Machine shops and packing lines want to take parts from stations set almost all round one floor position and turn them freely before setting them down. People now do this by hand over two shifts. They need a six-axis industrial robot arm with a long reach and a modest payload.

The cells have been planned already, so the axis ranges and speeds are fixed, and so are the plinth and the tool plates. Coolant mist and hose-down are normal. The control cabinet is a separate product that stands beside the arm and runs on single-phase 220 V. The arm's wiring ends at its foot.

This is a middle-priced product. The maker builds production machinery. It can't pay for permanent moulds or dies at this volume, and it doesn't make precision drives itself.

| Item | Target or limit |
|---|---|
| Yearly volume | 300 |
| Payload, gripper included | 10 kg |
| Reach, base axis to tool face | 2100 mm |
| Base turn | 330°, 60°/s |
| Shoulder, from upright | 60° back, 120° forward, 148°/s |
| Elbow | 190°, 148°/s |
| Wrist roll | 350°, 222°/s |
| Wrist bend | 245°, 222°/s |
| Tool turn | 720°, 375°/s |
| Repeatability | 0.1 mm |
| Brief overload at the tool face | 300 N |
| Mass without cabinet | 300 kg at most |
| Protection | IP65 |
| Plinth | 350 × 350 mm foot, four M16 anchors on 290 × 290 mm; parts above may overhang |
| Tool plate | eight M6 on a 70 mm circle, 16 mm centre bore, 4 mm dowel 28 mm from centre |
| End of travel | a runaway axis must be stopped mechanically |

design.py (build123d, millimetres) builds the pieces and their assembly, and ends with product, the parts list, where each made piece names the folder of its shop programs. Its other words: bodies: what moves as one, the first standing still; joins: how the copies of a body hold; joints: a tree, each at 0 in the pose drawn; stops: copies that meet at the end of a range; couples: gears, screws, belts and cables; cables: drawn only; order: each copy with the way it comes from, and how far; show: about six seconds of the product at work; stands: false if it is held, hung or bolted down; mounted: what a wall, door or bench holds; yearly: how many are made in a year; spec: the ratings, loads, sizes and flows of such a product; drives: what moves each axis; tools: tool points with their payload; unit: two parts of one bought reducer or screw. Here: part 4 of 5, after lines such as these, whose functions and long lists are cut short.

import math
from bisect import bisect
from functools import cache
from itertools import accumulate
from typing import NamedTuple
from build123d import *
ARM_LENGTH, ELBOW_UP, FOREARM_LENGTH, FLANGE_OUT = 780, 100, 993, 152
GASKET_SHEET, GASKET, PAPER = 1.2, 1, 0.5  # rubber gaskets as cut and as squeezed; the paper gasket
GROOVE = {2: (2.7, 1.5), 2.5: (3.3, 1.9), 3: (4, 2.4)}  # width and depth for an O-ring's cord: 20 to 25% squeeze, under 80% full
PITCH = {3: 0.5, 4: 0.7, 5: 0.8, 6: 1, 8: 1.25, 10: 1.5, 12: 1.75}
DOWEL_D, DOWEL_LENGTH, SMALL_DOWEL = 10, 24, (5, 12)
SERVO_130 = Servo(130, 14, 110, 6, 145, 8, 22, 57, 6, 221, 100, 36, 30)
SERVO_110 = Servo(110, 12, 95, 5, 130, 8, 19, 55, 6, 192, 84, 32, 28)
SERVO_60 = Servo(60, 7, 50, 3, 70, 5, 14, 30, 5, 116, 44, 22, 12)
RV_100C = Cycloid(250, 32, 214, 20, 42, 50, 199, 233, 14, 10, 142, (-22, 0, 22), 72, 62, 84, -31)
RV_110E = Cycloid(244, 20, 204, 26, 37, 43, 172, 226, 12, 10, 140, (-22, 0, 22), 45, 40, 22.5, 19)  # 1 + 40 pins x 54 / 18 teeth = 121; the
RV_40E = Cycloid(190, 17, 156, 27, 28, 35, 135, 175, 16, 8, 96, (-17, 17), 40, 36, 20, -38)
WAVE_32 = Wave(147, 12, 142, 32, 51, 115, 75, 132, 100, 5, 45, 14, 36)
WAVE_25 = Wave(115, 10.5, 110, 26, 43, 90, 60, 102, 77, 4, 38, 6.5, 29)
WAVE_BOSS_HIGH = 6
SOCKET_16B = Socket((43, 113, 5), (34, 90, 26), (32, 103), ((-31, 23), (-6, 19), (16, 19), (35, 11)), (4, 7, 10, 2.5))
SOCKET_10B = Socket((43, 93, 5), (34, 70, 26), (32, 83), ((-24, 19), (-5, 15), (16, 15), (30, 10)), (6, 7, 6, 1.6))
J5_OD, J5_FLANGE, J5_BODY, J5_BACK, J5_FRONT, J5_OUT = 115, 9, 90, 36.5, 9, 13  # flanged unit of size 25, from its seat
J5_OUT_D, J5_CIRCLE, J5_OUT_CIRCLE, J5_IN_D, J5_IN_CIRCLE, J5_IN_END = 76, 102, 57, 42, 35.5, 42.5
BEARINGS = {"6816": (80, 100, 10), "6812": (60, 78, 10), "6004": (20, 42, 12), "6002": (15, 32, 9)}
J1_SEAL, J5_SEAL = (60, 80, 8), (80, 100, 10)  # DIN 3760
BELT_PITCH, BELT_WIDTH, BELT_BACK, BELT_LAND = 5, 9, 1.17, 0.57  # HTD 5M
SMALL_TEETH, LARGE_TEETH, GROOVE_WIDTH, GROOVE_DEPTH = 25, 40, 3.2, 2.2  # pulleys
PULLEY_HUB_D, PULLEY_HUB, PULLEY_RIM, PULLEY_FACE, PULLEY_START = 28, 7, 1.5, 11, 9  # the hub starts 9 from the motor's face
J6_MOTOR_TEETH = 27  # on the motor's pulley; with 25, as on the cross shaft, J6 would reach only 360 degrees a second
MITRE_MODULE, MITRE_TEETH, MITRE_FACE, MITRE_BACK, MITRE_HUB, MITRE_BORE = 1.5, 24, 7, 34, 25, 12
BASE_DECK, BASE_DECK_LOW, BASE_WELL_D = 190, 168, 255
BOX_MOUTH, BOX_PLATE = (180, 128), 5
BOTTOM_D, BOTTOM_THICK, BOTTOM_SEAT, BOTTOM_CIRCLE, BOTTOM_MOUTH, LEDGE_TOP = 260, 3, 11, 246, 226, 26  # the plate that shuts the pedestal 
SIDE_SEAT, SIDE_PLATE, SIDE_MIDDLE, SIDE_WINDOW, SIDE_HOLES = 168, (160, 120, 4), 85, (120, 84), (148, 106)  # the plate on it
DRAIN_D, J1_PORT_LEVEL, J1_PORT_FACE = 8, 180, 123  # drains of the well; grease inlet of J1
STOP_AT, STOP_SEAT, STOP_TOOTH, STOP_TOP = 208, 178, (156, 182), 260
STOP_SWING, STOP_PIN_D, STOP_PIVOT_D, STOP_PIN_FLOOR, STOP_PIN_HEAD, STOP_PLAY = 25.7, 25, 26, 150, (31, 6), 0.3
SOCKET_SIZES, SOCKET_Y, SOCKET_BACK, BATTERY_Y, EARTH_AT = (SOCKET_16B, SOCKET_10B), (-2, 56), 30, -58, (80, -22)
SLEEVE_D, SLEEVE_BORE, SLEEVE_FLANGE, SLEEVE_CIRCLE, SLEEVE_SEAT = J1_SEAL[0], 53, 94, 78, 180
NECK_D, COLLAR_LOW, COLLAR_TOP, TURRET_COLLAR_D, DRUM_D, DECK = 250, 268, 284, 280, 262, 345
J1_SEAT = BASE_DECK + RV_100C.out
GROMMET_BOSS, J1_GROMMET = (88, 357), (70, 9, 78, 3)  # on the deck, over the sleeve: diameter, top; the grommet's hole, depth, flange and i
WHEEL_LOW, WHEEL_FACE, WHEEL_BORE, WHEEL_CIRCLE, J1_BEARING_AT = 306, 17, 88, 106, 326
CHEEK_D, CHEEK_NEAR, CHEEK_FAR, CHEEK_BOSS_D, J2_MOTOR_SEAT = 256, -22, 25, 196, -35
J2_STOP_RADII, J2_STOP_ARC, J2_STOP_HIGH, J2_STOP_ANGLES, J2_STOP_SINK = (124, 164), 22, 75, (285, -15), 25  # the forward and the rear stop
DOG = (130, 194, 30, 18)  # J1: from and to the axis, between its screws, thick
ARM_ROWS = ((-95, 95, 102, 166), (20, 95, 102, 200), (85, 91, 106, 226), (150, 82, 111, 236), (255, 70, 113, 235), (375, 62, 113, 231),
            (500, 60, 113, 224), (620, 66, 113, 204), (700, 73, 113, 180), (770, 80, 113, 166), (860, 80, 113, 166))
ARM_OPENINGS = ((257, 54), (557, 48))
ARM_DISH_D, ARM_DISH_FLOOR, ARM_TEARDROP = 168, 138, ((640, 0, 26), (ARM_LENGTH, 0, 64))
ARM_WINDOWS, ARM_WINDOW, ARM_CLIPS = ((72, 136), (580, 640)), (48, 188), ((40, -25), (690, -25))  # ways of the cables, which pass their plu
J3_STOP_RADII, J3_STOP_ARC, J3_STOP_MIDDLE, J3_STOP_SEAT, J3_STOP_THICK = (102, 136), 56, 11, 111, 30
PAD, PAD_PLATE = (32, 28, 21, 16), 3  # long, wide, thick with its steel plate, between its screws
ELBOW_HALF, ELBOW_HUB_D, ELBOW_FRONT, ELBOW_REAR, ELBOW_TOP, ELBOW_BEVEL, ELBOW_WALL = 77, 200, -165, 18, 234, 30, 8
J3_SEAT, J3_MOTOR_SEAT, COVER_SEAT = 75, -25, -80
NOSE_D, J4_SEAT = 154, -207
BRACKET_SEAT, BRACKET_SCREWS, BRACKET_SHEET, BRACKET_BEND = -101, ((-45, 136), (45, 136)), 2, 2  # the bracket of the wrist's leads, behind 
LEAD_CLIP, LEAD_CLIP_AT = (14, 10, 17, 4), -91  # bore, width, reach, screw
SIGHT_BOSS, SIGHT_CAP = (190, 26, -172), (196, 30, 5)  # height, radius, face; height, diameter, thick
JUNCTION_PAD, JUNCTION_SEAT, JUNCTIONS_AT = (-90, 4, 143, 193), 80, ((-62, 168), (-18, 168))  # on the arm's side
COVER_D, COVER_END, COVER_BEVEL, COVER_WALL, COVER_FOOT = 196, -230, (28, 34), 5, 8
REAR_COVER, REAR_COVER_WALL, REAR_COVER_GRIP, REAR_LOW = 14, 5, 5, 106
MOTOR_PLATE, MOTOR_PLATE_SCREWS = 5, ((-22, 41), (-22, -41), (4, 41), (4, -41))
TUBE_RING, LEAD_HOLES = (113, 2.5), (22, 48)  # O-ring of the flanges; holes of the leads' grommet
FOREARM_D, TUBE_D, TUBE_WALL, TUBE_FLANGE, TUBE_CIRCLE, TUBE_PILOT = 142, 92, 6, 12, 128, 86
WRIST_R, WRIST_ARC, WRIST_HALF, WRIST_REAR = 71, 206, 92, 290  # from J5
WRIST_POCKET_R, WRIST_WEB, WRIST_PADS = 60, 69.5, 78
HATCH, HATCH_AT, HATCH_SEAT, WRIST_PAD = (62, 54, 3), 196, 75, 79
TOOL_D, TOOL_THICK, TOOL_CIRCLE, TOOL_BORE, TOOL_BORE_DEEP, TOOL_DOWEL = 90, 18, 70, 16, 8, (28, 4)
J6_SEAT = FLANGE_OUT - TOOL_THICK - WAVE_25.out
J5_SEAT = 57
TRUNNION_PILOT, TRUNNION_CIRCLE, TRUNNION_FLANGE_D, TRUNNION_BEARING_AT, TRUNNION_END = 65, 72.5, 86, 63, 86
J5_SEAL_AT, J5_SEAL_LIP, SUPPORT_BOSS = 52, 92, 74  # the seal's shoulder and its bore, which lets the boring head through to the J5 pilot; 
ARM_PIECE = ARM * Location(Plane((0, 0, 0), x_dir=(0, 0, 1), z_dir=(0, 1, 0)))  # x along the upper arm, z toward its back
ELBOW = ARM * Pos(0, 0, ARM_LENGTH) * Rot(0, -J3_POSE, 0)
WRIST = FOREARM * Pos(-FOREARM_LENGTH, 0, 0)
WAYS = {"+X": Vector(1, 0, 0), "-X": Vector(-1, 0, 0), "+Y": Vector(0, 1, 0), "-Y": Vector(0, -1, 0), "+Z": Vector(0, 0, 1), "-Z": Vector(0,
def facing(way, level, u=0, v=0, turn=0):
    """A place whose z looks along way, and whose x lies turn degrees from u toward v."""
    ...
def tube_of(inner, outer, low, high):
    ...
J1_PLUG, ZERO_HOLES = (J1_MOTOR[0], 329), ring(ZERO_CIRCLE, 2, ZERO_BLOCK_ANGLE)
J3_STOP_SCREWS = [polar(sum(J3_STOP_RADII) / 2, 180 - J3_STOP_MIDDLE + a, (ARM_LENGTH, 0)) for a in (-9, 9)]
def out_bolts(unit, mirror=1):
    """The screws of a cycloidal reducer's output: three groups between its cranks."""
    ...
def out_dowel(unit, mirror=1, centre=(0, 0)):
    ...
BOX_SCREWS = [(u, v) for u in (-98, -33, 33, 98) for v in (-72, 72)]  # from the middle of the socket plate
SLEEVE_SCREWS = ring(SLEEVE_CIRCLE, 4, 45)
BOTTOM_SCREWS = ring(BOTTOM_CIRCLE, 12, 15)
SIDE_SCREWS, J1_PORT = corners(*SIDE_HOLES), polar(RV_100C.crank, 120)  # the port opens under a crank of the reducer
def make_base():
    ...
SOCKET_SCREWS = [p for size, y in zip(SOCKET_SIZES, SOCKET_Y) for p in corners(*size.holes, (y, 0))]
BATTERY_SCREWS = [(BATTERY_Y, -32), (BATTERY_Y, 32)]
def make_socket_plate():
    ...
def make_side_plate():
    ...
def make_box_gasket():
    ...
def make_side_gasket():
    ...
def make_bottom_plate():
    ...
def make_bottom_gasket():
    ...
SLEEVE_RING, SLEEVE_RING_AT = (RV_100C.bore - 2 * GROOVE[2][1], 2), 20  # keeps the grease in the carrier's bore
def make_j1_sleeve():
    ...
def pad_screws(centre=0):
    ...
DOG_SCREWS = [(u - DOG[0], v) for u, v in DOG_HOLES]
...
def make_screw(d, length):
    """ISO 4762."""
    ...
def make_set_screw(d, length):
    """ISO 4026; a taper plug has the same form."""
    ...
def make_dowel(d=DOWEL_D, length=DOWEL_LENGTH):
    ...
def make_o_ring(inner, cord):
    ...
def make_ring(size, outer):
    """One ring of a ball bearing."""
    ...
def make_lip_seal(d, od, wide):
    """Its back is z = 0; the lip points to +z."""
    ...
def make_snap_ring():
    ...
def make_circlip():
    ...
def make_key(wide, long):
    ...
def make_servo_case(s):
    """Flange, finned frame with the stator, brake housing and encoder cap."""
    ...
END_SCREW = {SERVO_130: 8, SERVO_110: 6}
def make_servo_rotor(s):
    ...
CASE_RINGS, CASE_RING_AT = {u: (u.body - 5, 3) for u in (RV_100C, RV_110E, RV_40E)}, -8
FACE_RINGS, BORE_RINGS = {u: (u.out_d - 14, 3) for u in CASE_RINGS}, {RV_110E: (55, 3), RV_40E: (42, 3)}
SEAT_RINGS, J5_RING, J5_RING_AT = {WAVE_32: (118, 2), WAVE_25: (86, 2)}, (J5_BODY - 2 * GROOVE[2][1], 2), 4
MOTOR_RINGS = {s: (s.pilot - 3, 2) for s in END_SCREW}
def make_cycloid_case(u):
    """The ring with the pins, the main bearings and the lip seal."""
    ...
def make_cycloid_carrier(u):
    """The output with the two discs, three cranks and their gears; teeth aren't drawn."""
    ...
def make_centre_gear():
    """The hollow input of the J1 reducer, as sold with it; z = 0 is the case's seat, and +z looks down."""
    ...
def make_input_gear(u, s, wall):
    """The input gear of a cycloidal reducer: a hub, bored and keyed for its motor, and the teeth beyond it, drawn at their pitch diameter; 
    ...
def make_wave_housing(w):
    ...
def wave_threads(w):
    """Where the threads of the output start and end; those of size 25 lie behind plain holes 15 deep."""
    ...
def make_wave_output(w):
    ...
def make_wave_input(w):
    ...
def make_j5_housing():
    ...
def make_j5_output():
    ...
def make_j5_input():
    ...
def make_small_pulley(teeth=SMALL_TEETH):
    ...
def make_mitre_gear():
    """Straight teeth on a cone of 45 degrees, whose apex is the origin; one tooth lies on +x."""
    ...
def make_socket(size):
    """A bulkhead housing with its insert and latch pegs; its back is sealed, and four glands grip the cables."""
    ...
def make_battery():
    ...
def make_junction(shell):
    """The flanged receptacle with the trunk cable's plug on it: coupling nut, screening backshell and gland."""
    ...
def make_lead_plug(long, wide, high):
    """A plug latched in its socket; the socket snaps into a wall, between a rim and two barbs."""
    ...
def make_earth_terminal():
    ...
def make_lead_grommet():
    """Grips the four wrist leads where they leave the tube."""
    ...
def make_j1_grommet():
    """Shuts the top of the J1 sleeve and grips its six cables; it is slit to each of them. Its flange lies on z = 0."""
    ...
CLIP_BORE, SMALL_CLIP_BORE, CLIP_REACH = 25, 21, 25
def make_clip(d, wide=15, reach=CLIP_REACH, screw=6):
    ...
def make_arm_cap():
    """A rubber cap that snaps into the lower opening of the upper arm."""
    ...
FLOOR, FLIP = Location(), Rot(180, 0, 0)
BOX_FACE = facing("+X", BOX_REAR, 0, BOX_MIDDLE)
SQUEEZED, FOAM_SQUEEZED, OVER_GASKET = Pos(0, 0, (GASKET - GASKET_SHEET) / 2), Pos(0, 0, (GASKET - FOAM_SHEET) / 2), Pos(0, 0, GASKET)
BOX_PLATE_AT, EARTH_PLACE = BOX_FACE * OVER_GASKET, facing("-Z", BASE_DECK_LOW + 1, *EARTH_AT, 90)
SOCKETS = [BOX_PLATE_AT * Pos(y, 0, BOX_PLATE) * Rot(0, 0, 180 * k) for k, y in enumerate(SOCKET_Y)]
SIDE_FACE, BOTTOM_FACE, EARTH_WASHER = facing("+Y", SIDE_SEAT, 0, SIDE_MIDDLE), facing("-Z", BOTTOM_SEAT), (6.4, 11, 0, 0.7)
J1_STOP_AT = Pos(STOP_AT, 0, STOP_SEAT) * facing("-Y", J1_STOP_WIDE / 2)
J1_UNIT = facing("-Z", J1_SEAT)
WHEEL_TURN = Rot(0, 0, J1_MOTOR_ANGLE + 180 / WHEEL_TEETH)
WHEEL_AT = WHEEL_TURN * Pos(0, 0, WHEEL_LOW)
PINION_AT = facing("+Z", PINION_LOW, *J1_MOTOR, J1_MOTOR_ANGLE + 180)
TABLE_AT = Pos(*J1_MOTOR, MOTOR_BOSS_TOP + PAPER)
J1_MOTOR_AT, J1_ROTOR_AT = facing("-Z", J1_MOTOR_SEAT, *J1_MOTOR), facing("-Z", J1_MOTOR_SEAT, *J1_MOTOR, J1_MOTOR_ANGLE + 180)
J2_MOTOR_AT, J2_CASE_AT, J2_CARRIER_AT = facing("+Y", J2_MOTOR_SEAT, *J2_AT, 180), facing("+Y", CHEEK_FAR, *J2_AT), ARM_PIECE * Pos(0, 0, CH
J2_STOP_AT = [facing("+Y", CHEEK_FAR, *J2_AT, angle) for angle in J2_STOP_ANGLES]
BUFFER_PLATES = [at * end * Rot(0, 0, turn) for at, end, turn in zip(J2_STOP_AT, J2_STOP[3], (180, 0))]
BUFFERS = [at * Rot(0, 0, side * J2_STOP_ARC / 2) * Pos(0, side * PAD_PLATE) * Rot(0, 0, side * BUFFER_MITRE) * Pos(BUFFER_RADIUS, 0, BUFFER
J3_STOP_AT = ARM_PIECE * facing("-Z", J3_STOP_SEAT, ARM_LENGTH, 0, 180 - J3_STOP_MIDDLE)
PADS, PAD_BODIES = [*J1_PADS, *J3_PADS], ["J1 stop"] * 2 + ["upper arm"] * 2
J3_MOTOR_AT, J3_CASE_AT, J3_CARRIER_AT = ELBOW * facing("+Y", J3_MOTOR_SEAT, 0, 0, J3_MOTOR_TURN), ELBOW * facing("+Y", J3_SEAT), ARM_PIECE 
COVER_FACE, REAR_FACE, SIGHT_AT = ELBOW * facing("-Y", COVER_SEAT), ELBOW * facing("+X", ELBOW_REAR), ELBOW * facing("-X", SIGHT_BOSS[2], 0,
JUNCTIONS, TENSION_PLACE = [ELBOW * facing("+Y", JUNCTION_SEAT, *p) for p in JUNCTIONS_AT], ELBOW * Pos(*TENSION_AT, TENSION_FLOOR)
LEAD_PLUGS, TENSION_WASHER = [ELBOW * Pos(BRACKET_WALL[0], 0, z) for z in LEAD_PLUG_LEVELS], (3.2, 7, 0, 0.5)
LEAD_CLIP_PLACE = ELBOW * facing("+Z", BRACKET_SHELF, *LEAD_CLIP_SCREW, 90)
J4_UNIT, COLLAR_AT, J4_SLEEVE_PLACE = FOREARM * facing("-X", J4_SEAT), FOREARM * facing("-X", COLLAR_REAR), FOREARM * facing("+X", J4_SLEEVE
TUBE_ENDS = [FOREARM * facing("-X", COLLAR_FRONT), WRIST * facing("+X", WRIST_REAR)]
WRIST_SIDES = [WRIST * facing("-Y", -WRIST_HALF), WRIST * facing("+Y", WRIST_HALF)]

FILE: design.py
HATCH_PLACE, J5_UNIT, J6_UNIT = WRIST * Pos(HATCH_AT, 0, HATCH_SEAT), WRIST * facing("-Y", J5_SEAT), WRIST * facing("-X", -J6_SEAT)
TRUNNION_AT, TOOL_AT = WRIST * facing("-Y", 0), J6_UNIT * Pos(0, 0, WAVE_25.out)
# A belt drive's frame lies on its motor's face, with x toward the driven pulley.
BELTS = [J4_BELT, J5_BELT, J6_BELT]
DRIVES = [ELBOW * facing("-X", J4_MOTOR_SEAT, *J4_MOTOR, 270), WRIST * facing("+Y", WRIST_PADS, *J5_MOTOR, 180), WRIST * facing("-Y", -WRIST_PADS, *J6_MOTOR, 180)]
DRIVING = [drive * Rot(0, 0, meshed(belt, False)) for drive, belt in zip(DRIVES, BELTS)]
DRIVEN = [drive * Pos(centres(*belt), 0, 0) * Rot(0, 0, meshed(belt, True)) for drive, belt in zip(DRIVES, BELTS)]
PLATES = [drive * Rot(0, 0, 180) for drive in DRIVES]
SMALL_PULLEYS = [at * Pos(0, 0, PULLEY_START) for at in (*DRIVING, DRIVEN[2])]
J4_PULLEY_PLACE, J4_INPUT_AT = DRIVEN[0] * Pos(0, 0, J4_MOTOR_SEAT - J4_PULLEY_AT) * FLIP, DRIVEN[0] * Pos(0, 0, J4_MOTOR_SEAT - J4_SEAT)
J5_PULLEY_PLACE, J5_INPUT_AT = DRIVEN[1] * Pos(0, 0, J5_PULLEY_AT - WRIST_PADS), DRIVEN[1] * Pos(0, 0, J5_SEAT - WRIST_PADS) * FLIP
CROSS_AT = DRIVEN[2] * Pos(0, 0, -WRIST_PADS)
J6_SHAFT_AT = WRIST * facing("-X", 0, 0, 0, 180 + meshed(J6_BELT, True) - 180 / MITRE_TEETH)
BIG_MOTORS, UNITS = [J1_MOTOR_AT, J2_MOTOR_AT], {RV_100C: (J1_UNIT, J1_UNIT), RV_110E: (J2_CASE_AT, J2_CARRIER_AT), RV_40E: (J3_CASE_AT, J3_CARRIER_AT)}
J2_GEAR_WALL, J3_GEAR_WALL = 37, 20
GREASE_PLUGS = [facing("-Y", J1_PLUG_FACE, *J1_PLUG), facing("-X", J1_OUTLET_FACE, *J1_OUTLET), *(facing("-Y", J2_MOTOR_SEAT, *p) for p in J2_PLUGS),
                ELBOW * facing("-Z", 0.5 - ELBOW_HUB_D / 2, 0, J3_PLUG_Y), ELBOW * facing("+X", ELBOW_HUB_D / 2 - 0.5, J3_PLUG_Y, 0),
                *(ARM_PIECE * Pos(x, 0, ARM_DISH_FLOOR) for x in (0, ARM_LENGTH)), facing("+Y", J1_PORT_FACE, J1_PORT[0], J1_PORT_LEVEL), *(WRIST * facing(*port) for port in HEAD_PORTS)]
SMALL_DOWELS = [at * Pos(*p, level - SMALL_DOWEL[1] / 2) for at, p, level in ((J4_UNIT, J4_DOWEL, WAVE_32.out), *((end, TUBE_DOWEL, 0) for end in TUBE_ENDS), (J5_UNIT, J5_DOWEL, J5_OUT))]
M4_SET_SCREWS = [*(at * facing("+X", PULLEY_HUB_D / 2, 0, PULLEY_HUB / 2 + 1) for at in SMALL_PULLEYS), *(at * facing("+X", MITRE_KEY[3] + MITRE_KEY[0] + 5, 0, MITRE_SCREW_AT) for at in (CROSS_AT, J6_SHAFT_AT))]
M5_SET_SCREWS = [J4_PULLEY_PLACE * facing(way, WAVE_32.shaft / 2 - SHAFT_FLAT + 5, 0, 6) for way in ("+X", "+Y")]
CLIPS = [facing("+Y", CHEEK_FAR - 3, *CLIP_SCREW), *(ARM_PIECE * facing("+Z", ARM_DISH_FLOOR, *p, 90) for p in ARM_CLIPS)]
NEAR_CLIP, GROMMET_AT = facing("-Y", 0, *NEAR_CLIP_SCREW), WRIST * facing("+X", WRIST_REAR - 2)


def heads(frame, way, level, at):
    return [frame * facing(way, level, *p) for p in at]


# Cap screws of class 12.9: what they hold, (thread, length), the body that they move with, and where their heads bear. All screws and set screws go in with sealing thread locker, but for the earth screw, which goes in dry.
SCREWS = {
    "J1 sleeve": ((5, 12), "base", heads(FLOOR, "+Z", SLEEVE_SEAT + 4, SLEEVE_SCREWS)),
    **{f"pad {k + 1}": ((5, 12), body, heads(at, "+Z", PAD_PLATE, pad_screws())) for k, (at, body) in enumerate(zip(PADS, PAD_BODIES))},
    "earth": ((6, 12), "base", [EARTH_PLACE * Pos(0, 0, 1 + EARTH_WASHER[3])]),
    **{f"buffer {k + 1}": ((5, 12), "turret", heads(at, "+Z", PAD_PLATE, BUFFER_HOLES.at)) for k, at in enumerate(BUFFER_PLATES)},
    "side plate": ((5, 12), "base", heads(SIDE_FACE, "+Z", GASKET + SIDE_PLATE[2], SIDE_SCREWS)),
    "bottom plate": ((5, 12), "base", heads(BOTTOM_FACE, "+Z", GASKET + BOTTOM_THICK, BOTTOM_SCREWS)),
    "sockets": ((4, 10), "base", heads(BOX_PLATE_AT, "+Z", BOX_PLATE + SOCKET_16B.flange[2], SOCKET_SCREWS)),
    "battery": ((4, 12), "base", heads(BOX_PLATE_AT, "+Z", BOX_PLATE, BATTERY_SCREWS)),
    "socket plate": ((5, 16), "base", heads(BOX_PLATE_AT, "+Z", BOX_PLATE, BOX_SCREWS)),
    "J1 carrier": ((12, 40), "base", heads(FLOOR, "-Z", BASE_DECK_LOW + 2, out_bolts(RV_100C))),
    "J1 wheel": ((6, 20), "J1 centre gear", heads(WHEEL_AT, "+Z", WHEEL_FACE - 7, WHEEL_SCREWS)),
    "J1 case": ((10, 50), "turret", heads(FLOOR, "-Z", J1_SEAT - RV_100C.flange, J1_CASE_SCREWS)),
    "J1 dog": ((10, 35), "turret", heads(FLOOR, "-Z", COLLAR_LOW - DOG[3], DOG_SCREWS)),
    "motor table": ((8, 20), "turret", heads(TABLE_AT, "+Z", TABLE_HIGH - 15, TABLE_SCREWS)),
    "J1 motor": ((8, 25), "turret", heads(J1_MOTOR_AT, "-Z", -SERVO_130.flange, motor_screws(SERVO_130))),
    "J1 pinion": ((8, 35), "J1 rotor", heads(PINION_AT, "-Z", PINION_SINK, [(0, 0)])),
    "J2 case": ((10, 40), "turret", heads(FLOOR, "+Y", CHEEK_FAR + RV_110E.flange, J2_CASE_SCREWS)),
    "J2 motor": ((8, 25), "turret", heads(J2_MOTOR_AT, "-Z", -SERVO_130.flange, motor_screws(SERVO_130))),
    "J2 input gear": ((8, 55), "J2 rotor", heads(J2_MOTOR_AT, "+Z", SERVO_130.shaft_long + J2_GEAR_WALL, [(0, 0)])),
    "J2 stops": ((12, 70), "turret", heads(FLOOR, "+Y", CHEEK_FAR + J2_STOP_HIGH - J2_STOP_SINK, J2_STOP_SCREWS)),
    "harness clip": ((6, 12), "turret", heads(CLIPS[0], "+Z", 2, [(0, 0)])),
    "near clip": ((6, 12), "turret", [NEAR_CLIP * Pos(0, 0, 2)]),
    "arm clips": ((6, 12), "upper arm", [at * Pos(0, 0, 2) for at in CLIPS[1:]]),
    "J2 output": ((12, 70), "upper arm", heads(ARM_PIECE, "+Z", J2_OUT_HEADS, out_bolts(RV_110E))),
    "J3 output": ((12, 40), "upper arm", heads(ARM_PIECE, "+Z", J3_OUT_HEADS, J3_OUT_SCREWS)),
    "J3 stop": ((10, 35), "upper arm", heads(ARM_PIECE, "-Z", J3_STOP_SEAT - J3_STOP_THICK + 10.5, J3_STOP_SCREWS)),
    "J3 case": ((8, 35), "elbow", heads(ELBOW, "+Y", J3_SEAT + RV_40E.flange, J3_CASE_SCREWS)),
    "J3 motor": ((8, 25), "elbow", heads(J3_MOTOR_AT, "-Z", -SERVO_110.flange, motor_screws(SERVO_110))),
    "J3 input gear": ((6, 35), "J3 rotor", heads(J3_MOTOR_AT, "+Z", SERVO_110.shaft_long + J3_GEAR_WALL, [(0, 0)])),
    "J4 unit": ((5, 45), "elbow", heads(J4_UNIT, "+Z", WAVE_32.grip, J4_UNIT_SCREWS)),
    "J4 motor": ((5, 12), "elbow", heads(DRIVES[0], "-Z", -SERVO_60.flange, motor_screws(SERVO_60))),
    "J4 motor plate": ((5, 12), "elbow", heads(PLATES[0], "-Z", 0, MOTOR_PLATE_SCREWS)),
    "lead bracket": ((4, 10), "elbow", heads(ELBOW, "+X", BRACKET_SEAT + BRACKET_SHEET, BRACKET_SCREWS)),
    "lead clip": ((4, 6), "elbow", [LEAD_CLIP_PLACE * Pos(0, 0, 2)]),
    "sight cap": ((3, 10), "elbow", heads(SIGHT_AT, "+Z", GASKET + SIGHT_CAP[2] - 2, SIGHT_SCREWS)),
    "junctions": ((3, 8), "elbow", heads(ELBOW, "+Y", JUNCTION_SEAT + JUNCTION_FLANGE, JUNCTION_SCREWS)),

    "J4 tension": ((3, 16), "elbow", [TENSION_PLACE * Pos(0, 0, TENSION_WASHER[3])]),
    "rear cover": ((4, 12), "elbow", heads(REAR_FACE, "+Z", GASKET + REAR_COVER_GRIP, REAR_SCREWS)),
    "elbow cover": ((5, 20), "elbow", heads(COVER_FACE, "+Z", GASKET + COVER_FOOT, COVER_SCREWS)),
    "J4 sleeve": ((3, 8), "forearm", heads(J4_SLEEVE_PLACE, "-Z", 0, J4_SLEEVE_SCREWS)),
    "collar": ((5, 16), "forearm", heads(COLLAR_AT, "+Z", COLLAR_LENGTH - 5.5, J4_OUT_SCREWS)),
    "tube to collar": ((6, 20), "forearm", heads(TUBE_ENDS[0], "+Z", TUBE_FLANGE - 6.5, TUBE_SCREWS)),
    "tube to wrist": ((6, 16), "forearm", heads(TUBE_ENDS[1], "+Z", TUBE_FLANGE - 6.5, TUBE_SCREWS)),
    "J5 unit": ((4, 16), "forearm", heads(J5_UNIT, "-Z", -J5_FLANGE, J5_UNIT_SCREWS)),
    "J5 motor": ((5, 12), "forearm", heads(DRIVES[1], "-Z", -SERVO_60.flange, motor_screws(SERVO_60))),
    "J6 motor": ((5, 12), "forearm", heads(DRIVES[2], "-Z", -SERVO_60.flange, motor_screws(SERVO_60))),
    "J5 motor plate": ((5, 12), "forearm", heads(PLATES[1], "+Z", MOTOR_PLATE, MOTOR_PLATE_SCREWS)),
    "J6 motor plate": ((5, 12), "forearm", heads(PLATES[2], "+Z", MOTOR_PLATE, MOTOR_PLATE_SCREWS)),
    "near wrist cover": ((4, 16), "forearm", heads(WRIST_SIDES[0], "+Z", GASKET + WRIST_COVER_GRIP, WRIST_SCREWS)),
    "far wrist cover": ((4, 16), "forearm", heads(WRIST_SIDES[1], "+Z", GASKET + WRIST_COVER_GRIP, WRIST_SCREWS)),
    "hatch": ((4, 10), "forearm", heads(HATCH_PLACE, "+Z", GASKET + HATCH[2], HATCH_SCREWS)),
    "J5 pulley": ((3, 10), "J5 input", heads(J5_PULLEY_PLACE, "+Z", LARGE_FACE - 3, J5_PULLEY_SCREWS)),
    "J5 output": ((4, 20), "head", heads(WRIST, "-Y", HEAD_FLOOR, J5_OUT_SCREWS)),
    "trunnion": ((4, 45), "head", heads(TRUNNION_AT, "+Z", TRUNNION_HEADS, TRUNNION_SCREWS)),
    "J6 unit": ((4, 35), "head", heads(J6_UNIT, "+Z", WAVE_25.grip, J6_UNIT_SCREWS)),
    "J6 shaft": ((3, 10), "J6 input", heads(J6_SHAFT_AT, "-Z", J6_IN_END - 5, J6_SHAFT_SCREWS)),
    "tool flange": ((4, 35), "flange", heads(TOOL_AT, "+Z", TOOL_THICK - 5, TOOL_SCREWS)),
}


def cap_screws(d, length):
    screw = make_screw(d, length)
    return [at * screw for size, _, places in SCREWS.values() if size == (d, length) for at in places]


def face_ring_at(u):
    return UNITS[u][1] * Pos(0, 0, u.out - GROOVE[3][1] + 1.5)


def seat_ring_at(frame, cord):
    return frame * Pos(0, 0, GROOVE[cord][1] - cord / 2)


def dowel_at(u):
    return UNITS[u][1] * Pos(*out_dowel(u), u.out - DOWEL_LENGTH / 2)


if __name__ == "__main__":
    stop_pad, j2_stop, motor_plate, wrist_cover, wrist_gasket = make_stop_pad(), make_j2_stop(), make_motor_plate(), make_wrist_cover(), make_wrist_gasket()
    big_case, big_rotor, small_case, small_rotor = make_servo_case(SERVO_130), make_servo_rotor(SERVO_130), make_servo_case(SERVO_60), make_servo_rotor(SERVO_60)
    small_pulley, mitre_gear, dowel, motor_ring = make_small_pulley(), make_mitre_gear(), make_dowel(), make_o_ring(*MOTOR_RINGS[SERVO_130])
    rings = {(size, outer): make_ring(size, outer) for size in BEARINGS for outer in (False, True)}
    thin_places = [Pos(0, 0, J1_BEARING_AT), TRUNNION_AT * Pos(0, 0, TRUNNION_BEARING_AT)]
    cross_places = [TRUNNION_AT * Pos(0, 0, z) for z in (MITRE_BACK, CROSS_BEARING_FAR)]
    mitre_key, tube_ring = make_key(*MITRE_KEY[:2]), make_o_ring(*TUBE_RING)
    pad_plate, small_dowel, buffer_plate, j2_buffer = make_pad_plate(), make_dowel(*SMALL_DOWEL), make_buffer_plate(), make_j2_buffer()
    clip, plug, set_m4, set_m5 = make_clip(CLIP_BORE), make_set_screw(10, 8), make_set_screw(4, 5), make_set_screw(5, 5)
    assembly = Compound(children=[
        FLOOR * make_base(),  # Base-1
        BOX_FACE * FOAM_SQUEEZED * make_box_gasket(),  # Box gasket-1
        BOX_PLATE_AT * make_socket_plate(),  # Socket plate-1
        SOCKETS[0] * make_socket(SOCKET_16B),  # Base socket-1
        SOCKETS[1] * make_socket(SOCKET_10B),  # Signal socket-1
        EARTH_PLACE * make_earth_terminal(),  # Earth terminal-1
        EARTH_PLACE * Pos(0, 0, 1) * tube_of(*EARTH_WASHER),  # Earth washer-1
        SIDE_FACE * FOAM_SQUEEZED * make_side_gasket(),  # Side gasket-1
        SIDE_FACE * OVER_GASKET * make_side_plate(),  # Side plate-1
        BOTTOM_FACE * SQUEEZED * make_bottom_gasket(),  # Bottom gasket-1
        BOTTOM_FACE * OVER_GASKET * make_bottom_plate(),  # Bottom plate-1
        BOX_PLATE_AT * Pos(BATTERY_Y, 0) * make_battery(),  # Encoder battery-1
        Pos(0, 0, SLEEVE_SEAT) * make_j1_sleeve(),  # J1 cable sleeve-1
        J1_STOP_AT * make_j1_stop(),  # J1 stop-1
        Pos(STOP_AT, 0, STOP_PIN_FLOOR) * make_j1_stop_pin(),  # J1 stop pin-1
        *[at * pad_plate for at in PADS],  # Pad plate
        *[at * Pos(0, 0, PAD_PLATE) * stop_pad for at in PADS],  # Stop pad
        J1_UNIT * make_cycloid_case(RV_100C),  # J1 reducer case-1
        J1_UNIT * make_cycloid_carrier(RV_100C),  # J1 reducer carrier-1
        WHEEL_TURN * J1_UNIT * make_centre_gear(),  # J1 reducer centre gear-1
        WHEEL_AT * make_j1_wheel(),  # J1 gear wheel-1
        PINION_AT * make_j1_pinion(),  # J1 pinion-1
        FLOOR * make_turret(),  # Turret-1
        facing("-Z", J1_SEAL_AT + J1_SEAL[2]) * make_lip_seal(*J1_SEAL),  # Lip seal-1
        Pos(0, 0, GROMMET_BOSS[1]) * make_j1_grommet(),  # J1 grommet-1
        Pos(-DOG[0], 0, COLLAR_LOW) * Rot(180, 0, 0) * make_j1_dog(),  # J1 dog-1
        TABLE_AT * Pos(0, 0, -PAPER) * make_table_gasket(),  # Table gasket-1
        TABLE_AT * make_motor_table(),  # J1 motor table-1
        *[at * big_case for at in BIG_MOTORS],  # Large servo motor
        *[at * big_rotor for at in (J1_ROTOR_AT, J2_MOTOR_AT)],  # Large servo rotor
        J2_CASE_AT * make_cycloid_case(RV_110E),  # J2 reducer case-1
        J2_CARRIER_AT * make_cycloid_carrier(RV_110E),  # J2 reducer carrier-1
        J2_MOTOR_AT * make_input_gear(RV_110E, SERVO_130, J2_GEAR_WALL),  # J2 reducer input gear-1
        *[at * j2_stop for at in J2_STOP_AT],  # J2 stop
        *[at * buffer_plate for at in BUFFER_PLATES],  # Buffer plate
        *[at * j2_buffer for at in BUFFERS],  # J2 buffer
        *[at * clip for at in CLIPS],  # Harness clip
        NEAR_CLIP * make_clip(SMALL_CLIP_BORE),  # Motor cable clip-1
        ARM_PIECE * make_upper_arm(),  # Upper arm-1
        ARM_PIECE * Pos(ARM_OPENINGS[0][0], 0, ARM_ROWS[4][2]) * make_arm_cap(),  # Arm cap-1
        J3_STOP_AT * make_j3_stop(),  # J3 stop-1
        ELBOW * make_elbow_housing(),  # Elbow housing-1
        J3_CASE_AT * make_cycloid_case(RV_40E),  # J3 reducer case-1
        J3_CARRIER_AT * make_cycloid_carrier(RV_40E),  # J3 reducer carrier-1
        J3_MOTOR_AT * make_input_gear(RV_40E, SERVO_110, J3_GEAR_WALL),  # J3 reducer input gear-1
        J3_MOTOR_AT * make_servo_case(SERVO_110),  # J3 servo motor-1
        J3_MOTOR_AT * make_servo_rotor(SERVO_110),  # J3 servo rotor-1
        COVER_FACE * SQUEEZED * make_elbow_gasket(),  # Elbow gasket-1
        COVER_FACE * OVER_GASKET * make_elbow_cover(),  # Elbow cover-1
        REAR_FACE * SQUEEZED * make_rear_gasket(),  # Rear gasket-1
        REAR_FACE * OVER_GASKET * make_rear_cover(),  # Rear cover-1
        JUNCTIONS[0] * make_junction(JUNCTION_SHELLS[0]),  # Harness junction-1
        JUNCTIONS[1] * make_junction(JUNCTION_SHELLS[1]),  # Signal junction-1
        ELBOW * make_lead_bracket(),  # Lead bracket-1
        LEAD_CLIP_PLACE * make_clip(*LEAD_CLIP),  # Lead clip-1
        LEAD_PLUGS[0] * make_lead_plug(*LEAD_PLUG_SIZES[0]),  # Lead plug-1
        LEAD_PLUGS[1] * make_lead_plug(*LEAD_PLUG_SIZES[1]),  # Signal plug-1
        TENSION_PLACE * tube_of(*TENSION_WASHER),  # Tension washer-1
        SIGHT_AT * SQUEEZED * make_sight_gasket(),  # Sight gasket-1
        SIGHT_AT * OVER_GASKET * make_sight_cap(),  # Sight cap-1
        *[at * small_case for at in DRIVES],  # Small servo motor
        *[at * small_rotor for at in DRIVING],  # Small servo rotor
        *[at * motor_plate for at in PLATES],  # Motor plate
        *[at * small_pulley for at in (*SMALL_PULLEYS[:2], SMALL_PULLEYS[3])],  # Small pulley
        SMALL_PULLEYS[2] * make_small_pulley(J6_MOTOR_TEETH),  # J6 motor pulley-1
        DRIVES[0] * Pos(0, 0, BELT_AT) * make_belt(J4_BELT),  # J4 belt-1
        DRIVES[1] * Pos(0, 0, BELT_AT) * make_belt(J5_BELT),  # J5 belt-1
        DRIVES[2] * Pos(0, 0, BELT_AT) * make_belt(J6_BELT),  # J6 belt-1
        J4_PULLEY_PLACE * make_j4_pulley(),  # J4 pulley-1
        J4_PULLEY_PLACE * Pos(0, 0, J4_BEARING_AT - SNAP_RING[1] + 0.05) * make_snap_ring(),  # Snap ring-1
        J4_UNIT * make_wave_housing(WAVE_32),  # J4 reducer housing-1
        J4_UNIT * make_wave_output(WAVE_32),  # J4 reducer output-1
        J4_INPUT_AT * make_wave_input(WAVE_32),  # J4 reducer input-1
        J4_SLEEVE_PLACE * make_j4_sleeve(),  # J4 cable sleeve-1
        COLLAR_AT * make_forearm_collar(),  # Forearm collar-1
        TUBE_ENDS[0] * make_forearm_tube(),  # Forearm tube-1
        GROMMET_AT * make_lead_grommet(),  # Lead grommet-1
        WRIST * make_wrist_body(),  # Wrist body-1
        *[at * SQUEEZED * wrist_gasket for at in WRIST_SIDES],  # Wrist gasket
        *[at * OVER_GASKET * wrist_cover for at in WRIST_SIDES],  # Wrist cover
        HATCH_PLACE * SQUEEZED * make_hatch_gasket(),  # Hatch gasket-1
        HATCH_PLACE * OVER_GASKET * make_wrist_hatch(),  # Wrist hatch-1
        J5_UNIT * make_j5_housing(),  # J5 reducer housing-1
        J5_UNIT * make_j5_output(),  # J5 reducer output-1
        J5_INPUT_AT * make_j5_input(),  # J5 reducer input-1
        J5_PULLEY_PLACE * make_j5_pulley(),  # J5 pulley-1
        WRIST * make_wrist_head(),  # Wrist head-1
        TRUNNION_AT * make_trunnion(),  # Trunnion-1
        WRIST * facing("+Y", -J5_SEAL_AT - J5_SEAL[2]) * make_lip_seal(*J5_SEAL),  # J5 seal-1
        TRUNNION_AT * Pos(0, 0, CIRCLIP_AT + 0.05) * make_circlip(),  # Circlip-1
        CROSS_AT * make_cross_shaft(),  # Cross shaft-1
        CROSS_AT * facing("+X", CROSS_KEY[3], 0, CROSS_KEY[2]) * make_key(*CROSS_KEY[:2]),  # Parallel key-1
        *[at * facing("+X", MITRE_KEY[3], 0, MITRE_KEY[2]) * mitre_key for at in (CROSS_AT, J6_SHAFT_AT)],  # Mitre key
        *[at * mitre_gear for at in (CROSS_AT, J6_SHAFT_AT)],  # Mitre gear
        J6_SHAFT_AT * make_j6_shaft(),  # J6 shaft-1
        J6_UNIT * Rot(0, 0, 15) * make_wave_housing(WAVE_25),  # J6 reducer housing-1
        J6_UNIT * make_wave_output(WAVE_25),  # J6 reducer output-1
        J6_SHAFT_AT * Pos(0, 0, J6_SEAT) * make_wave_input(WAVE_25),  # J6 reducer input-1
        TOOL_AT * make_tool_flange(),  # Tool flange-1
        *[at * rings["6816", True] for at in thin_places],  # Bearing 6816 outer ring
        *[at * rings["6816", False] for at in thin_places],  # Bearing 6816 inner ring
        J4_PULLEY_PLACE * Pos(0, 0, J4_BEARING_AT) * rings["6812", True],  # Bearing 6812 outer ring-1
        J4_PULLEY_PLACE * Pos(0, 0, J4_BEARING_AT) * rings["6812", False],  # Bearing 6812 inner ring-1
        J6_SHAFT_AT * Pos(0, 0, J6_BEARING_AT) * rings["6004", True],  # Bearing 6004 outer ring-1
        J6_SHAFT_AT * Pos(0, 0, J6_BEARING_AT) * rings["6004", False],  # Bearing 6004 inner ring-1
        *[at * rings["6002", True] for at in cross_places],  # Bearing 6002 outer ring
        *[at * rings["6002", False] for at in cross_places],  # Bearing 6002 inner ring
        J1_UNIT * Pos(0, 0, CASE_RING_AT) * make_o_ring(*CASE_RINGS[RV_100C]),  # J1 case O-ring-1
        J2_CASE_AT * Pos(0, 0, CASE_RING_AT) * make_o_ring(*CASE_RINGS[RV_110E]),  # J2 case O-ring-1
        J3_CASE_AT * Pos(0, 0, CASE_RING_AT) * make_o_ring(*CASE_RINGS[RV_40E]),  # J3 case O-ring-1
        face_ring_at(RV_100C) * make_o_ring(*FACE_RINGS[RV_100C]),  # J1 face O-ring-1
        face_ring_at(RV_110E) * make_o_ring(*FACE_RINGS[RV_110E]),  # J2 face O-ring-1
        face_ring_at(RV_40E) * make_o_ring(*FACE_RINGS[RV_40E]),  # J3 face O-ring-1
        Pos(0, 0, SLEEVE_SEAT + SLEEVE_RING_AT) * make_o_ring(*SLEEVE_RING),  # J1 sleeve O-ring-1
        face_ring_at(RV_110E) * make_o_ring(*BORE_RINGS[RV_110E]),  # J2 bore O-ring-1
        face_ring_at(RV_40E) * make_o_ring(*BORE_RINGS[RV_40E]),  # J3 bore O-ring-1
        seat_ring_at(J4_UNIT, 2) * make_o_ring(*SEAT_RINGS[WAVE_32]),  # J4 seat O-ring-1
        COLLAR_AT * Pos(0, 0, COLLAR_RING_AT) * make_o_ring(*COLLAR_RING),  # Collar O-ring-1
        *[seat_ring_at(at, TUBE_RING[1]) * tube_ring for at in TUBE_ENDS],  # Tube O-ring
        J5_UNIT * Pos(0, 0, J5_RING_AT) * make_o_ring(*J5_RING),  # J5 pilot O-ring-1
        seat_ring_at(J6_UNIT, 2) * make_o_ring(*SEAT_RINGS[WAVE_25]),  # J6 seat O-ring-1
        *[at * Pos(0, 0, 2.55) * motor_ring for at in BIG_MOTORS],  # Large motor O-ring
        J3_MOTOR_AT * Pos(0, 0, 2.55) * make_o_ring(*MOTOR_RINGS[SERVO_110]),  # J3 motor O-ring-1
        *[dowel_at(u) * dowel for u in UNITS],  # Dowel
        *[at * small_dowel for at in SMALL_DOWELS],  # Small dowel
        *[at * plug for at in GREASE_PLUGS],  # Grease plug
        *[at * set_m4 for at in M4_SET_SCREWS],  # Set screw M4x5
        *[at * set_m5 for at in M5_SET_SCREWS],  # Set screw M5x5
        *cap_screws(3, 8),  # Screw M3x8
        *cap_screws(3, 10),  # Screw M3x10
        *cap_screws(3, 16),  # Screw M3x16
        *cap_screws(4, 6),  # Screw M4x6
        *cap_screws(4, 10),  # Screw M4x10
        *cap_screws(4, 12),  # Screw M4x12
        *cap_screws(4, 16),  # Screw M4x16
        *cap_screws(4, 20),  # Screw M4x20
        *cap_screws(4, 35),  # Screw M4x35
        *cap_screws(4, 45),  # Screw M4x45
        *cap_screws(5, 12),  # Screw M5x12
        *cap_screws(5, 16),  # Screw M5x16
        *cap_screws(5, 20),  # Screw M5x20
        *cap_screws(5, 45),  # Screw M5x45
        *cap_screws(6, 12),  # Screw M6x12
        *cap_screws(6, 16),  # Screw M6x16
        *cap_screws(6, 20),  # Screw M6x20
        *cap_screws(6, 35),  # Screw M6x35
        *cap_screws(8, 20),  # Screw M8x20
        *cap_screws(8, 25),  # Screw M8x25
        *cap_screws(8, 35),  # Screw M8x35
        *cap_screws(8, 55),  # Screw M8x55
        *cap_screws(10, 35),  # Screw M10x35
        *cap_screws(10, 40),  # Screw M10x40
        *cap_screws(10, 50),  # Screw M10x50
        *cap_screws(12, 40),  # Screw M12x40
        *cap_screws(12, 70),  # Screw M12x70
    ])


# ================================================================ The product
def xyz(frame, *p):
    return [round(v, 3) for v in (frame * Pos(*(p or (0, 0, 0)))).position]


def toward(frame, way="+Z"):
    v = WAYS[way] if isinstance(way, str) else Vector(way).normalized()
    return [round(c, 6) for c in (frame * Pos(v)).position - frame.position]


def screw_names():
    names, count = {}, {}
    for held, (size, _, places) in SCREWS.items():
        names[held] = [f"Screw M{size[0]}x{size[1]}-{count.get(size, 0) + k + 1}" for k in range(len(places))]
        count[size] = count.get(size, 0) + len(places)
    return names


SCREW_NAMES = screw_names()
GREEN, BLACK = "#5cc41e paint", "#1c1c1e paint"
IRON, CAST_ALLOY, ALLOY, STEEL, GEAR_STEEL, NBR = "ductile iron", "aluminium A356", "aluminium 6061-T6", "steel C45", "case-hardening steel 16MnCr5", "rubber NBR"

# The iron castings are stress-relieved and those of A356 hardened to T6 at the foundry; the programs leave that out
MADE = {
    "Base": (IRON, GREEN), "Turret": (IRON, GREEN), "Upper arm": (IRON, GREEN),
    "Elbow housing": (CAST_ALLOY, GREEN), "Elbow cover": (CAST_ALLOY, GREEN), "Wrist body": (CAST_ALLOY, GREEN), "Wrist cover": (CAST_ALLOY, GREEN), "Wrist head": (CAST_ALLOY, GREEN),
    "Socket plate": ("mild steel S235", GREEN), "Rear cover": (ALLOY, GREEN), "Wrist hatch": ("aluminium 5052-H32", GREEN), "Motor plate": ("mild steel S235", "zinc steel"),
    "Box gasket": ("foam", "black rubber"), "Elbow gasket": (NBR, "black rubber"), "Rear gasket": (NBR, "black rubber"), "Wrist gasket": (NBR, "black rubber"),
    "Sight gasket": (NBR, "black rubber"), "Hatch gasket": (NBR, "black rubber"),
    "Table gasket": ("card", "#3f5a3a plastic"),  # oil-proof gasket paper
    "J1 stop": (STEEL, GREEN), "J1 dog": (STEEL, "blackened steel"), "J2 stop": (STEEL, GREEN), "J3 stop": (STEEL, "blackened steel"), "Stop pad": (NBR, "#5cc41e rubber"),
    "Pad plate": ("mild steel S235", GREEN), "Side plate": ("mild steel S235", GREEN), "J1 stop pin": ("alloy steel 42CrMo4", "blackened steel"),
    "J1 cable sleeve": (STEEL, "blackened steel"), "J1 gear wheel": (GEAR_STEEL, "ground steel"), "J1 pinion": (GEAR_STEEL, "ground steel"), "J1 motor table": (ALLOY, GREEN),
    "Sight cap": (ALLOY, GREEN), "J4 pulley": (ALLOY, "aluminium"), "J5 pulley": (ALLOY, "aluminium"), "J4 cable sleeve": ("acetal (POM)", "white plastic"),
    "Forearm collar": (ALLOY, GREEN), "Forearm tube": (ALLOY, GREEN),
    "Trunnion": (ALLOY, "dark grey anodised aluminium"), "Cross shaft": (STEEL, "bright steel"), "J6 shaft": (STEEL, "bright steel"), "Tool flange": (STEEL, "blackened steel"),
    "J2 buffer": (NBR, "#5cc41e rubber"), "Buffer plate": ("mild steel S235", GREEN), "Lead bracket": ("mild steel S235", "zinc steel"),
    "Bottom plate": ("mild steel S235", GREEN), "Bottom gasket": (NBR, "black rubber"), "Side gasket": ("foam", "black rubber"),
}


def bought(name, material, finish, grams, tapped=None):
    return {"bought": name, "material": material, "finish": finish, "grams": grams, **({"threads": tapped} if tapped else {})}


def servo_pieces(title, name, s, grams):
    end = threads(END_SCREW[s], [(0, 0)], s.shaft_long, s.shaft_long - 22) if s in END_SCREW else None
    return {f"{title} motor": bought(name, "aluminium", BLACK, round(0.76 * grams)), f"{title} rotor": bought(name, "steel", "bright steel", round(0.24 * grams), end)}


def cycloid_pieces(joint, name, u, finish, grams, input_name, input_grams, tapped=None):
    return {f"{joint} reducer case": bought(name, "alloy steel", finish, round(0.32 * grams)),
            f"{joint} reducer carrier": bought(name, "alloy steel", "ground steel", round(0.68 * grams), threads(12, out_bolts(u), u.out, u.out - 24)),
            f"{joint} reducer {input_name}": bought(name, "alloy steel", "ground steel", input_grams, tapped)}


def wave_pieces(joint, name, finish, grams, out_threads, in_threads, out_finish=None):
    return {f"{joint} reducer housing": bought(name, "alloy steel", finish, grams[0]), f"{joint} reducer output": bought(name, "bearing steel", out_finish or finish, grams[1], out_threads),
            f"{joint} reducer input": bought(name, "alloy steel", "bright steel", grams[2], in_threads)}


def cross_thread(d, start, end, z):
    return [{"male": False, "d": d, "pitch": PITCH[d], "from": [start, 0, z], "to": [end, 0, z]}]


def o_ring(size):
    return {"bought": f"ORING {size[0]:g}x{size[1]}"}


SERVO_WITH = "with 24 V spring brake and 17-bit absolute encoder"
SERVO_SEALED = "oil seal on the shaft, IP65"  # the shafts of J1 to J3 stand in their reducers' grease, and the motors of J1 and J2 in the open
BOUGHT = {
    **servo_pieces("Large servo", f"AC servo motor, flange 130, 220 V, 3.1 kW, 10 N m, 3000 rpm, {SERVO_WITH}, {SERVO_SEALED}", SERVO_130, 13200),
    **servo_pieces("J3 servo", f"AC servo motor, flange 110, 220 V, 1.2 kW, 4 N m, 3000 rpm, {SERVO_WITH}, {SERVO_SEALED}", SERVO_110, 7000),
    **servo_pieces("Small servo", f"AC servo motor, flange 60, 220 V, 400 W, 1.27 N m, 3000 rpm, {SERVO_WITH}", SERVO_60, 1600),
    **cycloid_pieces("J1", "cycloidal reducer 100C, hollow, 36.75 to 1, 980 N m", RV_100C, GREEN, 19500, "centre gear", 1700, threads(6, WHEEL_SCREWS, J1_SEAT - WHEEL_LOW, J1_SEAT - WHEEL_LOW + 10)),
    **cycloid_pieces("J2", "cycloidal reducer 110E, 121 to 1, 1078 N m", RV_110E, GREEN, 17400, "input gear", 370),
    **cycloid_pieces("J3", "cycloidal reducer 40E, 121 to 1, 412 N m", RV_40E, GREEN, 9300, "input gear", 230),
    **wave_pieces("J4", "housed strain wave reducer of size 32, ratio 50, 76 N m, hollow input, output face 115", GREEN, (1400, 1450, 310),
                  threads(5, J4_OUT_SCREWS, *wave_threads(WAVE_32)) + threads(3, J4_SLEEVE_SCREWS, WAVE_32.out + WAVE_BOSS_HIGH, WAVE_32.out), None, "blackened steel"),
    **wave_pieces("J5", "flanged strain wave reducer of size 25, ratio 50, 39 N m, hollow input", "grey steel", (1400, 450, 150),
                  threads(4, J5_OUT_SCREWS, J5_OUT, J5_OUT - 10), threads(3, J5_PULLEY_SCREWS, -J5_IN_END, 5.6 - J5_IN_END)),
    **wave_pieces("J6", "housed strain wave reducer of size 25, ratio 50, 39 N m, hollow input, output face 90", GREEN, (700, 740, 190),
                  threads(4, TOOL_SCREWS, *wave_threads(WAVE_25)), threads(3, J6_SHAFT_SCREWS, -WAVE_25.tail, 7 - WAVE_25.tail)),
    **{f"Bearing {size} {side} ring": bought(f"sealed ball bearing {size}, {' x '.join(map(str, BEARINGS[size]))}", "bearing steel", "ground steel", grams / 2)
       for size, grams in (("6816", 150), ("6812", 104)) for side in ("inner", "outer")},
    **{f"Bearing {size} {side} ring": {"bought": f"BEARING {size}"} for size in ("6004", "6002") for side in ("inner", "outer")},
    **{f"J{k + 4} belt": bought(f"timing belt round-tooth 5 mm, {BELT_WIDTH} wide, endless, {teeth * BELT_PITCH} long, {teeth} teeth", "rubber", "black rubber", round(0.155 * teeth))
       for k, (teeth, *_) in enumerate(BELTS)},
    "J6 motor pulley": bought(f"timing pulley HTD 5M, {J6_MOTOR_TEETH} teeth, 9 mm belt, bore 14, keyway", "aluminium 6061", "aluminium", 53, cross_thread(4, 9.3, PULLEY_HUB_D / 2, PULLEY_HUB / 2 + 1)),
    "Small pulley": bought(f"timing pulley HTD 5M, {SMALL_TEETH} teeth, 9 mm belt, bore 14, keyway", "aluminium 6061", "aluminium", 46, cross_thread(4, 9.3, PULLEY_HUB_D / 2, PULLEY_HUB / 2 + 1)),
    "Mitre gear": bought(f"mitre bevel gear, module {MITRE_MODULE}, {MITRE_TEETH} teeth, hardened, bore 12, keyway", "alloy steel", "blackened steel", 70, cross_thread(4, MITRE_BORE / 2 + 1.8, MITRE_HUB / 2, MITRE_SCREW_AT)),
    "Lip seal": bought("rotary shaft seal 60 x 80 x 8, type A, nbr", "rubber", "black rubber", 39),
    "J5 seal": bought("rotary shaft seal 80 x 100 x 10, type A, nbr, stainless spring", "rubber", "black rubber", 60),
    "Snap ring": {**bought("shaft snap ring SW 60, 1.5 thick, groove 58.5 x 1.6", "spring steel", "blackened spring steel", 5), "flexible": True},
    "Earth washer": bought("serrated lock washer DIN 6798 A 6.4, zinc-plated", "spring steel", "zinc steel", 0.4),
    "Tension washer": {"bought": "NYLON M3"},
    "Circlip": {**bought("bore circlip DIN 472 32 x 1.2, groove 33.7 x 1.3", "spring steel", "blackened spring steel", 2.3), "flexible": True},
    "Parallel key": bought("parallel key DIN 6885 A 5 x 5 x 16", "steel", "bright steel", 3),
    "Mitre key": bought("parallel key DIN 6885 A 4 x 4 x 12", "steel", "bright steel", 1.4),
    "Base socket": bought("heavy-duty connector socket 16 B, keyed, earthed bulkhead housing with seal, sealed back with four cable glands, modular insert 6 x 40 A and 24 x 16 A, 500 V, IP65", "aluminium", "grey paint", 290),
    "Signal socket": bought("heavy-duty connector socket 10 B, keyed, earthed bulkhead housing with seal, sealed back with four cable glands, insert of 42 poles, 10 A, 250 V, IP65", "aluminium", "grey paint", 230),
    "J1 grommet": bought(f"slit multi-cable sealing grommet with flange and two ribs for a hole of {J1_GROMMET[0]}, 14, 11, 2 x 10 and 2 x 7, with strain relief, IP65", "rubber NBR", "black rubber", 55),
    "Earth terminal": bought("crimp lug M6 for 2.5 mm2, tinned", "copper", "bright steel", 2),
    "Lead grommet": bought("slit multi-cable grommet for a hole of 80, 4 x 6", "rubber", "black rubber", 45),
    "Encoder battery": bought("lithium battery pack 3.6 V, 2 x ER14505, in a closed holder with brass inserts, protection diode, fuse and plug", "ABS", "black plastic", 70, threads(4, [(0, v) for _, v in BATTERY_SCREWS], 0, -9)),
    "Harness junction": bought("round bayonet connector MIL-DTL-26482, shell 24, 31 poles, 13 A, 600 V, keyed, metal flange receptacle with gasket, plug with screening backshell, IP67", "aluminium", "grey steel", 150),
    "Signal junction": bought("round bayonet connector MIL-DTL-26482, shell 16, 26 poles, 7.5 A, keyed, metal flange receptacle with gasket, plug with screening backshell, IP67", "aluminium", "grey steel", 75),
    "Lead plug": bought("plug and snap-in panel socket, 15 poles at 4.14, 9 A, 600 V, keyed and latched", "PA6 V0", "white plastic", 12),
    "Signal plug": bought("plug and snap-in panel socket, 14 poles at 3.0, 5 A, gold contacts, keyed and latched", "PA6 V0", "black plastic", 5),
    "Lead clip": bought(f"P-clip {LEAD_CLIP[0]} x {LEAD_CLIP[1]} with rubber lining", "steel", "zinc steel", 7),
    "Harness clip": bought(f"P-clip {CLIP_BORE} x 15 with rubber lining", "steel", "zinc steel", 22),
    "Motor cable clip": bought(f"P-clip {SMALL_CLIP_BORE} x 15 with rubber lining", "steel", "zinc steel", 19),
    "Arm cap": bought("blind rubber grommet for a hole of 54", "rubber", "black rubber", 20),
    "Grease plug": {**bought("screw plug DIN 906 M10 x 1, with thread sealant", "steel", "blackened steel", 4), "threads": [{"male": True, "d": 10, "pitch": 1, "from": [0, 0, 0], "to": [0, 0, -8]}]},
    "Dowel": {"bought": f"ISO2338 {DOWEL_D}x{DOWEL_LENGTH}"},
    "Small dowel": {"bought": "ISO2338 {}x{}".format(*SMALL_DOWEL)},
    **{f"J{k + 1} case O-ring": o_ring(CASE_RINGS[u]) for k, u in enumerate(UNITS)},
    **{f"J{k + 1} face O-ring": o_ring(FACE_RINGS[u]) for k, u in enumerate(UNITS)},
    "J1 sleeve O-ring": o_ring(SLEEVE_RING), "J2 bore O-ring": o_ring(BORE_RINGS[RV_110E]), "J3 bore O-ring": o_ring(BORE_RINGS[RV_40E]), "J4 seat O-ring": o_ring(SEAT_RINGS[WAVE_32]),
    "Collar O-ring": o_ring(COLLAR_RING), "Tube O-ring": o_ring(TUBE_RING), "J5 pilot O-ring": o_ring(J5_RING), "J6 seat O-ring": o_ring(SEAT_RINGS[WAVE_25]),
    "Large motor O-ring": o_ring(MOTOR_RINGS[SERVO_130]), "J3 motor O-ring": o_ring(MOTOR_RINGS[SERVO_110]),
    **{f"Set screw {size}": {"bought": f"ISO4026 {size}"} for size in ("M4x5", "M5x5")},
    **{f"Screw M{d}x{length}": {"bought": f"ISO4762 M{d}x{length}", "finish": "blackened steel"} for (d, length), _, _ in SCREWS.values()},
}


def copies(text):
    """Names of copies, set apart by commas; a name without a number is the first copy, and @ marks a group."""
    return [name if name[0] == "@" or name.rpartition("-")[2].isdigit() else name + "-1" for name in text.split(", ")]


BODIES = {
    "base": "Base",
    "J1 stop": "J1 stop, Pad plate-1, Pad plate-2, Stop pad-1, Stop pad-2",
    "turret": "Turret, J1 reducer case, J1 case O-ring, Bearing 6816 outer ring, Lip seal, J1 grommet, J1 dog, Table gasket, J1 motor table, Large servo motor-1, Large servo motor-2, Large motor O-ring-1, Large motor O-ring-2, "
              "J2 reducer case, J2 case O-ring, J2 stop-1, J2 stop-2, Buffer plate-1, Buffer plate-2, J2 buffer-1, J2 buffer-2, Harness clip, Motor cable clip, Grease plug-1, Grease plug-2, Grease plug-3, Grease plug-4",
    "J1 centre gear": "J1 reducer centre gear, J1 gear wheel, Bearing 6816 inner ring",
    "J1 rotor": "Large servo rotor-1, J1 pinion",
    "J2 rotor": "Large servo rotor-2, J2 reducer input gear",
    "upper arm": "Upper arm, Arm cap, Harness clip-2, Harness clip-3, J2 reducer carrier, J3 reducer carrier, J2 face O-ring, J3 face O-ring, "
                 "J2 bore O-ring, J3 bore O-ring, Dowel-2, Dowel-3, J3 stop, Pad plate-3, Pad plate-4, Stop pad-3, Stop pad-4, Grease plug-7, Grease plug-8",
    "elbow": "Elbow housing, J3 reducer case, J3 case O-ring, J3 servo motor, J3 motor O-ring, Elbow gasket, Elbow cover, Rear gasket, Rear cover, Harness junction, Sight cap, Small servo motor-1, Motor plate-1, "
             "Signal junction, Lead bracket, Lead clip, Lead plug, Signal plug, Tension washer, Sight gasket, J4 seat O-ring, J4 belt, J4 reducer housing, Bearing 6812 outer ring, Grease plug-5, Grease plug-6",
    "J3 rotor": "J3 servo rotor, J3 reducer input gear",
    "J4 input": "J4 reducer input, J4 pulley, Snap ring, Bearing 6812 inner ring, Set screw M5x5-1, Set screw M5x5-2",
    "J4 rotor": "Small servo rotor-1, Small pulley-1, Set screw M4x5-1",
    "forearm": "Wrist body, J4 reducer output, J4 cable sleeve, Forearm collar, Forearm tube, Wrist gasket-1, Wrist gasket-2, Wrist cover-1, Wrist cover-2, Wrist hatch, "
               "J5 reducer housing, Bearing 6816 outer ring-2, Small servo motor-2, Small servo motor-3, Motor plate-2, Motor plate-3, J5 belt, J6 belt, "
               "Collar O-ring, Tube O-ring-1, Tube O-ring-2, J5 pilot O-ring, Lead grommet, Hatch gasket, J5 seal, Small dowel-1, Small dowel-2, Small dowel-3",
    "J5 input": "J5 reducer input, J5 pulley",
    "J5 rotor": "Small servo rotor-2, Small pulley-2, Set screw M4x5-2",
    "J6 rotor": "Small servo rotor-3, J6 motor pulley, Set screw M4x5-3",
    "head": "Wrist head, J5 reducer output, Trunnion, Circlip, Bearing 6816 inner ring-2, Bearing 6002 outer ring-1, Bearing 6002 outer ring-2, Bearing 6004 outer ring, J6 reducer housing, J6 seat O-ring, "
            "Small dowel-4, Grease plug-10, Grease plug-11",
    "cross shaft": "Cross shaft, Parallel key, Small pulley-3, Set screw M4x5-4, Mitre key-1, Mitre gear-1, Set screw M4x5-5, Bearing 6002 inner ring-1, Bearing 6002 inner ring-2",
    "J6 input": "J6 shaft, J6 reducer input, Mitre key-2, Mitre gear-2, Set screw M4x5-6, Bearing 6004 inner ring",
    "flange": "Tool flange, J6 reducer output",
}


def hinge(name, on, moves, frame, way, limits=None, pose=0):
    return {"name": name, "type": "hinge", "on": on, "moves": moves, "at": xyz(frame), "axis": toward(frame, way), **({"range": [a - pose for a in limits]} if limits else {})}


def put(names, frame=None, way="+Z", travel=80):
    return {"put": copies(names), **({"from": toward(frame, way), "travel": travel} if frame else {})}


def laid_in(name, how):
    return {"put": copies(name), "in_place": how}


def screw_in(held):
    (_, length), _, places = SCREWS[held]
    return {"put": SCREW_NAMES[held], "from": toward(places[0]), "travel": length + 2}


def round_the_tube(held):
    return [{**screw_in(held), "put": [name], "travel": 45} for name in SCREW_NAMES[held]]


def group(name, *steps):
    return {"group": name, "steps": list(steps)}


def both_rings(size, k=1):
    return f"Bearing {size} outer ring-{k}, Bearing {size} inner ring-{k}"


def pad_on(k):
    """A rubber pad is bonded to its plate, and the plate is screwed to the stop."""
    return [group(f"pad {k}", put(f"Pad plate-{k}"), put(f"Stop pad-{k}", PADS[k - 1], travel=15)), put(f"@pad {k}", PADS[k - 1], travel=20), screw_in(f"pad {k}")]


def plug_in(*numbers):
    return [put(f"Grease plug-{k}", GREASE_PLUGS[k - 1], travel=12) for k in numbers]


def buffer_on(k):
    """A buffer is bonded to its plate, and the plate is screwed to the stop."""
    at = BUFFER_PLATES[k - 1]
    return [group(f"buffer {k}", put(f"Buffer plate-{k}"), put(f"J2 buffer-{k}", at, travel=15)), put(f"@buffer {k}", at, travel=20), screw_in(f"buffer {k}")]


def into_the_elbow(names):
    """In at the rear mouth, and down to its place behind the J4 sleeve."""
    return {"put": copies(names), "path": [[round(far * v, 3) for v in toward(ELBOW, way)] for way, far in (((2, 0, 1), 9), ("+Z", 36), ("+X", 130))]}


def belt_motor(k):
    """A small motor with its plate and pulley, built on the bench."""
    return group(f"J{k + 3} motor", put(f"Small servo motor-{k}, Small servo rotor-{k}"), put(f"Motor plate-{k}", DRIVES[k - 1], travel=40), screw_in(f"J{k + 3} motor"),
                 put("J6 motor pulley" if k == 3 else f"Small pulley-{k}", DRIVES[k - 1], travel=30), put(f"Set screw M4x5-{k}", M4_SET_SCREWS[k - 1], travel=10))


# A belt is laid on its driven pulley, and the motor's pulley enters it with the plate at the slack end of its slots
# The J4 belt is then drawn taut from outside by the tension screw, and sounded through the sight hole, before the plate's screws are tightened
# The faces of the trunnion and of the J5 output get flange sealant where they meet the head, and so does the J1 carrier round its screws; it is not drawn
# The harness is finished and tested on the bench, on its socket plate. It is drawn in at the box, the 42 mm plug of the power trunk first: through the J1 sleeve (53) and the arm's tunnels (48 x 50)
# With J1 at 0, its loop is greased and laid round the pedestal through the side window, and left to settle untwisted; then the slit grommet goes round it, and the side plate goes on
# The wrist's leads are clipped to their bracket outside the elbow, on their slack, before the J4 motor goes in
ORDER = [
    group("socket plate", put("Socket plate"), put("Base socket, Signal socket", BOX_FACE, travel=40), screw_in("sockets"), put("Encoder battery", BOX_FACE, "-Z", 30), screw_in("battery")),
    group("J1 reducer", put("J1 reducer case, J1 reducer carrier, J1 reducer centre gear"), put("J1 case O-ring", FLOOR, travel=110), put("J1 face O-ring", FLOOR, "-Z", 10), put("Dowel-1", FLOOR, "-Z", 20),
          put("J1 gear wheel", FLOOR, travel=40), screw_in("J1 wheel"), put(both_rings("6816"), FLOOR, travel=15)),
